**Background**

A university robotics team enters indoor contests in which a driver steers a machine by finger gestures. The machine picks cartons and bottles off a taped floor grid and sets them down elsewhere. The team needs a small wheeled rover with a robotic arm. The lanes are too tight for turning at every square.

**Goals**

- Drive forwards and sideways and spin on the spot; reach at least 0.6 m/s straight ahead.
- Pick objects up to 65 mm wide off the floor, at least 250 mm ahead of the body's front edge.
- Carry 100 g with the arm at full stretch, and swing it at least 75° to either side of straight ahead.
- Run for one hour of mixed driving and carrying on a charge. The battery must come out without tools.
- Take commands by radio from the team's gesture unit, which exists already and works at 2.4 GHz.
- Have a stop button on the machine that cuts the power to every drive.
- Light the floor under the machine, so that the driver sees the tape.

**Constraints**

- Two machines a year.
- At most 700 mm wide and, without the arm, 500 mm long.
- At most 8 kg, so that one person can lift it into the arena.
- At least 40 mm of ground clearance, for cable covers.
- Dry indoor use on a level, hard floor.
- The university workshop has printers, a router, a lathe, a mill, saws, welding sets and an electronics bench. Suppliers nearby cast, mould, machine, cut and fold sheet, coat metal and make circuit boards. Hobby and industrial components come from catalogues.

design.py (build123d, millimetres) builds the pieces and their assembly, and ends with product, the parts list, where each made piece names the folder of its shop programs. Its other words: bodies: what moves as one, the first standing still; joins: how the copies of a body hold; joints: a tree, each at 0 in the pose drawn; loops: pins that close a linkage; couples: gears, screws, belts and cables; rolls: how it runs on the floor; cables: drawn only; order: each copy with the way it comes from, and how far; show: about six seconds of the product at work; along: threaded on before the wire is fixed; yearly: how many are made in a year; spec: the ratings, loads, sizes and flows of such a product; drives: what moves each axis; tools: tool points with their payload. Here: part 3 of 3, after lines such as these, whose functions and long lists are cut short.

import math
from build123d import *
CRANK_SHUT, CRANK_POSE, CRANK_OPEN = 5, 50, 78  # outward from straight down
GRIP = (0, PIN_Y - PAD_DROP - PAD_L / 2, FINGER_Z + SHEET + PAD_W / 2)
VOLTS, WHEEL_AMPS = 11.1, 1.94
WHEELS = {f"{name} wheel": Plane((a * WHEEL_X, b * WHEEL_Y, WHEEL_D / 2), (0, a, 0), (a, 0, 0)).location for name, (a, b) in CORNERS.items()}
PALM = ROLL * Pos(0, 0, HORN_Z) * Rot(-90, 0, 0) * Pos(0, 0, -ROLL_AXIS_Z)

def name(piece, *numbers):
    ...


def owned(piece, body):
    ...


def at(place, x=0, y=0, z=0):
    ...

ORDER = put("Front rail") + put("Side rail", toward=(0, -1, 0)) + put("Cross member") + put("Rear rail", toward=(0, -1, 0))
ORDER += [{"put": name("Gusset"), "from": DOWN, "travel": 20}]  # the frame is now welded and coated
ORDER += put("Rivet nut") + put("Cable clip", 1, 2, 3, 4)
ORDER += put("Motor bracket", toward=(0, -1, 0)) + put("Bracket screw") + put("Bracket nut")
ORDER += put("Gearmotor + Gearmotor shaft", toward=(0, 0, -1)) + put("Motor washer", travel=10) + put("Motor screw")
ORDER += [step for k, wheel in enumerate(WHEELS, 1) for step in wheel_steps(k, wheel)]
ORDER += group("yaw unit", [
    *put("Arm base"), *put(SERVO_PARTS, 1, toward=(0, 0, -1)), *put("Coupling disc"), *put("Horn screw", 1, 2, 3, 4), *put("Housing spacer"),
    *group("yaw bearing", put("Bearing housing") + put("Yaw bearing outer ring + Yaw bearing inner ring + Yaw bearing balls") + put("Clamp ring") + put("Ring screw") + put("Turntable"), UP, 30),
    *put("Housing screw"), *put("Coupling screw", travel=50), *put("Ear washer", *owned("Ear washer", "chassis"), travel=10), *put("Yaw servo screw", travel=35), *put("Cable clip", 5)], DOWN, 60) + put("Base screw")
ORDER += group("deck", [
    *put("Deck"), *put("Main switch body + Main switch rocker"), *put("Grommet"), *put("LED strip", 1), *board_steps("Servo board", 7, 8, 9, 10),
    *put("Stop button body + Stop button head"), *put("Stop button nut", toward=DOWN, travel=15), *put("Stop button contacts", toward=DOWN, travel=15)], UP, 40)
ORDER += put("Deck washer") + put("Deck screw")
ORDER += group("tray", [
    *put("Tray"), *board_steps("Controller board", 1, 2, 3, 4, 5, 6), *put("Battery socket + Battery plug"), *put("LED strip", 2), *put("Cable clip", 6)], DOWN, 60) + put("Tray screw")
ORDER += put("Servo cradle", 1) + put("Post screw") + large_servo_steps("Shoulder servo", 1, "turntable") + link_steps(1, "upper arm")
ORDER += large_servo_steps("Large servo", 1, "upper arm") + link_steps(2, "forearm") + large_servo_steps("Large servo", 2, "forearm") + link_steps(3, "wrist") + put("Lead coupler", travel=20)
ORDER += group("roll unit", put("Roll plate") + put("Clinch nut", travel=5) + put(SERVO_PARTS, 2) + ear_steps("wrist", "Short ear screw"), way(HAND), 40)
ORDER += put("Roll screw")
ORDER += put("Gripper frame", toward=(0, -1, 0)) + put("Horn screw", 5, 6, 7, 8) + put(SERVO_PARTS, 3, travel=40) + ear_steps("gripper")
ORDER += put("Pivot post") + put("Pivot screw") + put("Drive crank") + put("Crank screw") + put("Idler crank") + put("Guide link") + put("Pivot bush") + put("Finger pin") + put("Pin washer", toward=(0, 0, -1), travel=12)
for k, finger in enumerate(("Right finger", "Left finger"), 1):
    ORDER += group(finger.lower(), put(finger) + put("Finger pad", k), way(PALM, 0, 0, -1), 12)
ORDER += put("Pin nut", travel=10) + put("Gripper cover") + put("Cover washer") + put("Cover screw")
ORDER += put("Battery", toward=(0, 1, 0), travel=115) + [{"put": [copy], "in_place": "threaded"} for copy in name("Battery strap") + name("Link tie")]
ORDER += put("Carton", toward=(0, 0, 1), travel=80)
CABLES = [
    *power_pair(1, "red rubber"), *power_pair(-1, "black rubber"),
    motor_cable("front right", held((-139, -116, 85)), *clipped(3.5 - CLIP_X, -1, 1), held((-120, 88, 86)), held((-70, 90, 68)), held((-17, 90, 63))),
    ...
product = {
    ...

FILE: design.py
    "couples": [{"follows": "idler", "drive": "grip", "ratio": -1, "between": ["Idler crank-1", "Drive crank-1"]}],
    "drives": [  # the servos' speeds are the controller's limits; peak is the stall torque (a wheel's at its bridge's 2 A), and a servo's rated torque a third of it
        *[{"joint": wheel, "by": [f"Gearmotor-{k}", f"Gearmotor shaft-{k}"], "rated": 0.35, "peak": 1.2, "speed": 600} for k, wheel in enumerate(WHEELS, 1)],
        *[{"joint": joint, "by": [f"Servo top-{k}", f"Servo output-{k}"], "rated": 1.45, "peak": 4.4, "speed": speed} for k, (joint, speed) in enumerate((("yaw", 60), ("wrist roll", 90), ("grip", 75)), 1)],
        {"joint": "shoulder", "by": ["Shoulder servo top-1", "Shoulder servo output-1"], "rated": 4.9, "peak": 8, "speed": 45},  # peak: its torque limit
        *[{"joint": joint, "by": [f"Large servo top-{k}", f"Large servo output-{k}"], "rated": 2.75, "peak": 8.3, "speed": speed} for k, (joint, speed) in enumerate((("elbow", 60), ("wrist pitch", 90)), 1)],
    ],
    "tools": [{"on": "Gripper frame-1", "at": at(PALM, *GRIP), "payload_kg": 0.1}],
    # It also moves sideways and spins on the spot, when its wheels turn against each other on their free rollers; only the straight run is stated
    "rolls": {"along": [0, -1, 0], "wheels": [[wheel, *name("Roller", *owned("Roller axle", wheel))] for wheel in WHEELS]},
    "cables": CABLES,
    "order": ORDER,
    "show": [
        {"move": {"shoulder": -35, "elbow": -25, "wrist pitch": 30, "yaw": 35}, "light": True, "seconds": 1},
        {"move": {"roll": 250, "yaw": -60, "wrist roll": 70}, "seconds": 1.6},
        {"move": {"shoulder": 15, "elbow": -11, "wrist pitch": 0, "wrist roll": 0}, "seconds": 1.2},
        {"move": {"grip": CRANK_OPEN - CRANK_POSE}, "seconds": 0.4},
        {"move": {"grip": 0}, "seconds": 0.4},
        {"move": {"shoulder": -20, "elbow": 0, "wrist pitch": 20}, "seconds": 0.8},
        {"move": {"roll": 0, "yaw": 0, "shoulder": 0, "wrist pitch": 0}, "seconds": 1.4},
    ],
    # Mean draw: the arm carries with 27 W, logic, relay and lamps take 5 W, the wheels 26 W for half of the time; the pack gives 47 of its 55 Wh
    "spec": {"grams": 6500, "volts": VOLTS, "watts": 45, "run_hours": 1, "use": "indoor"},
}
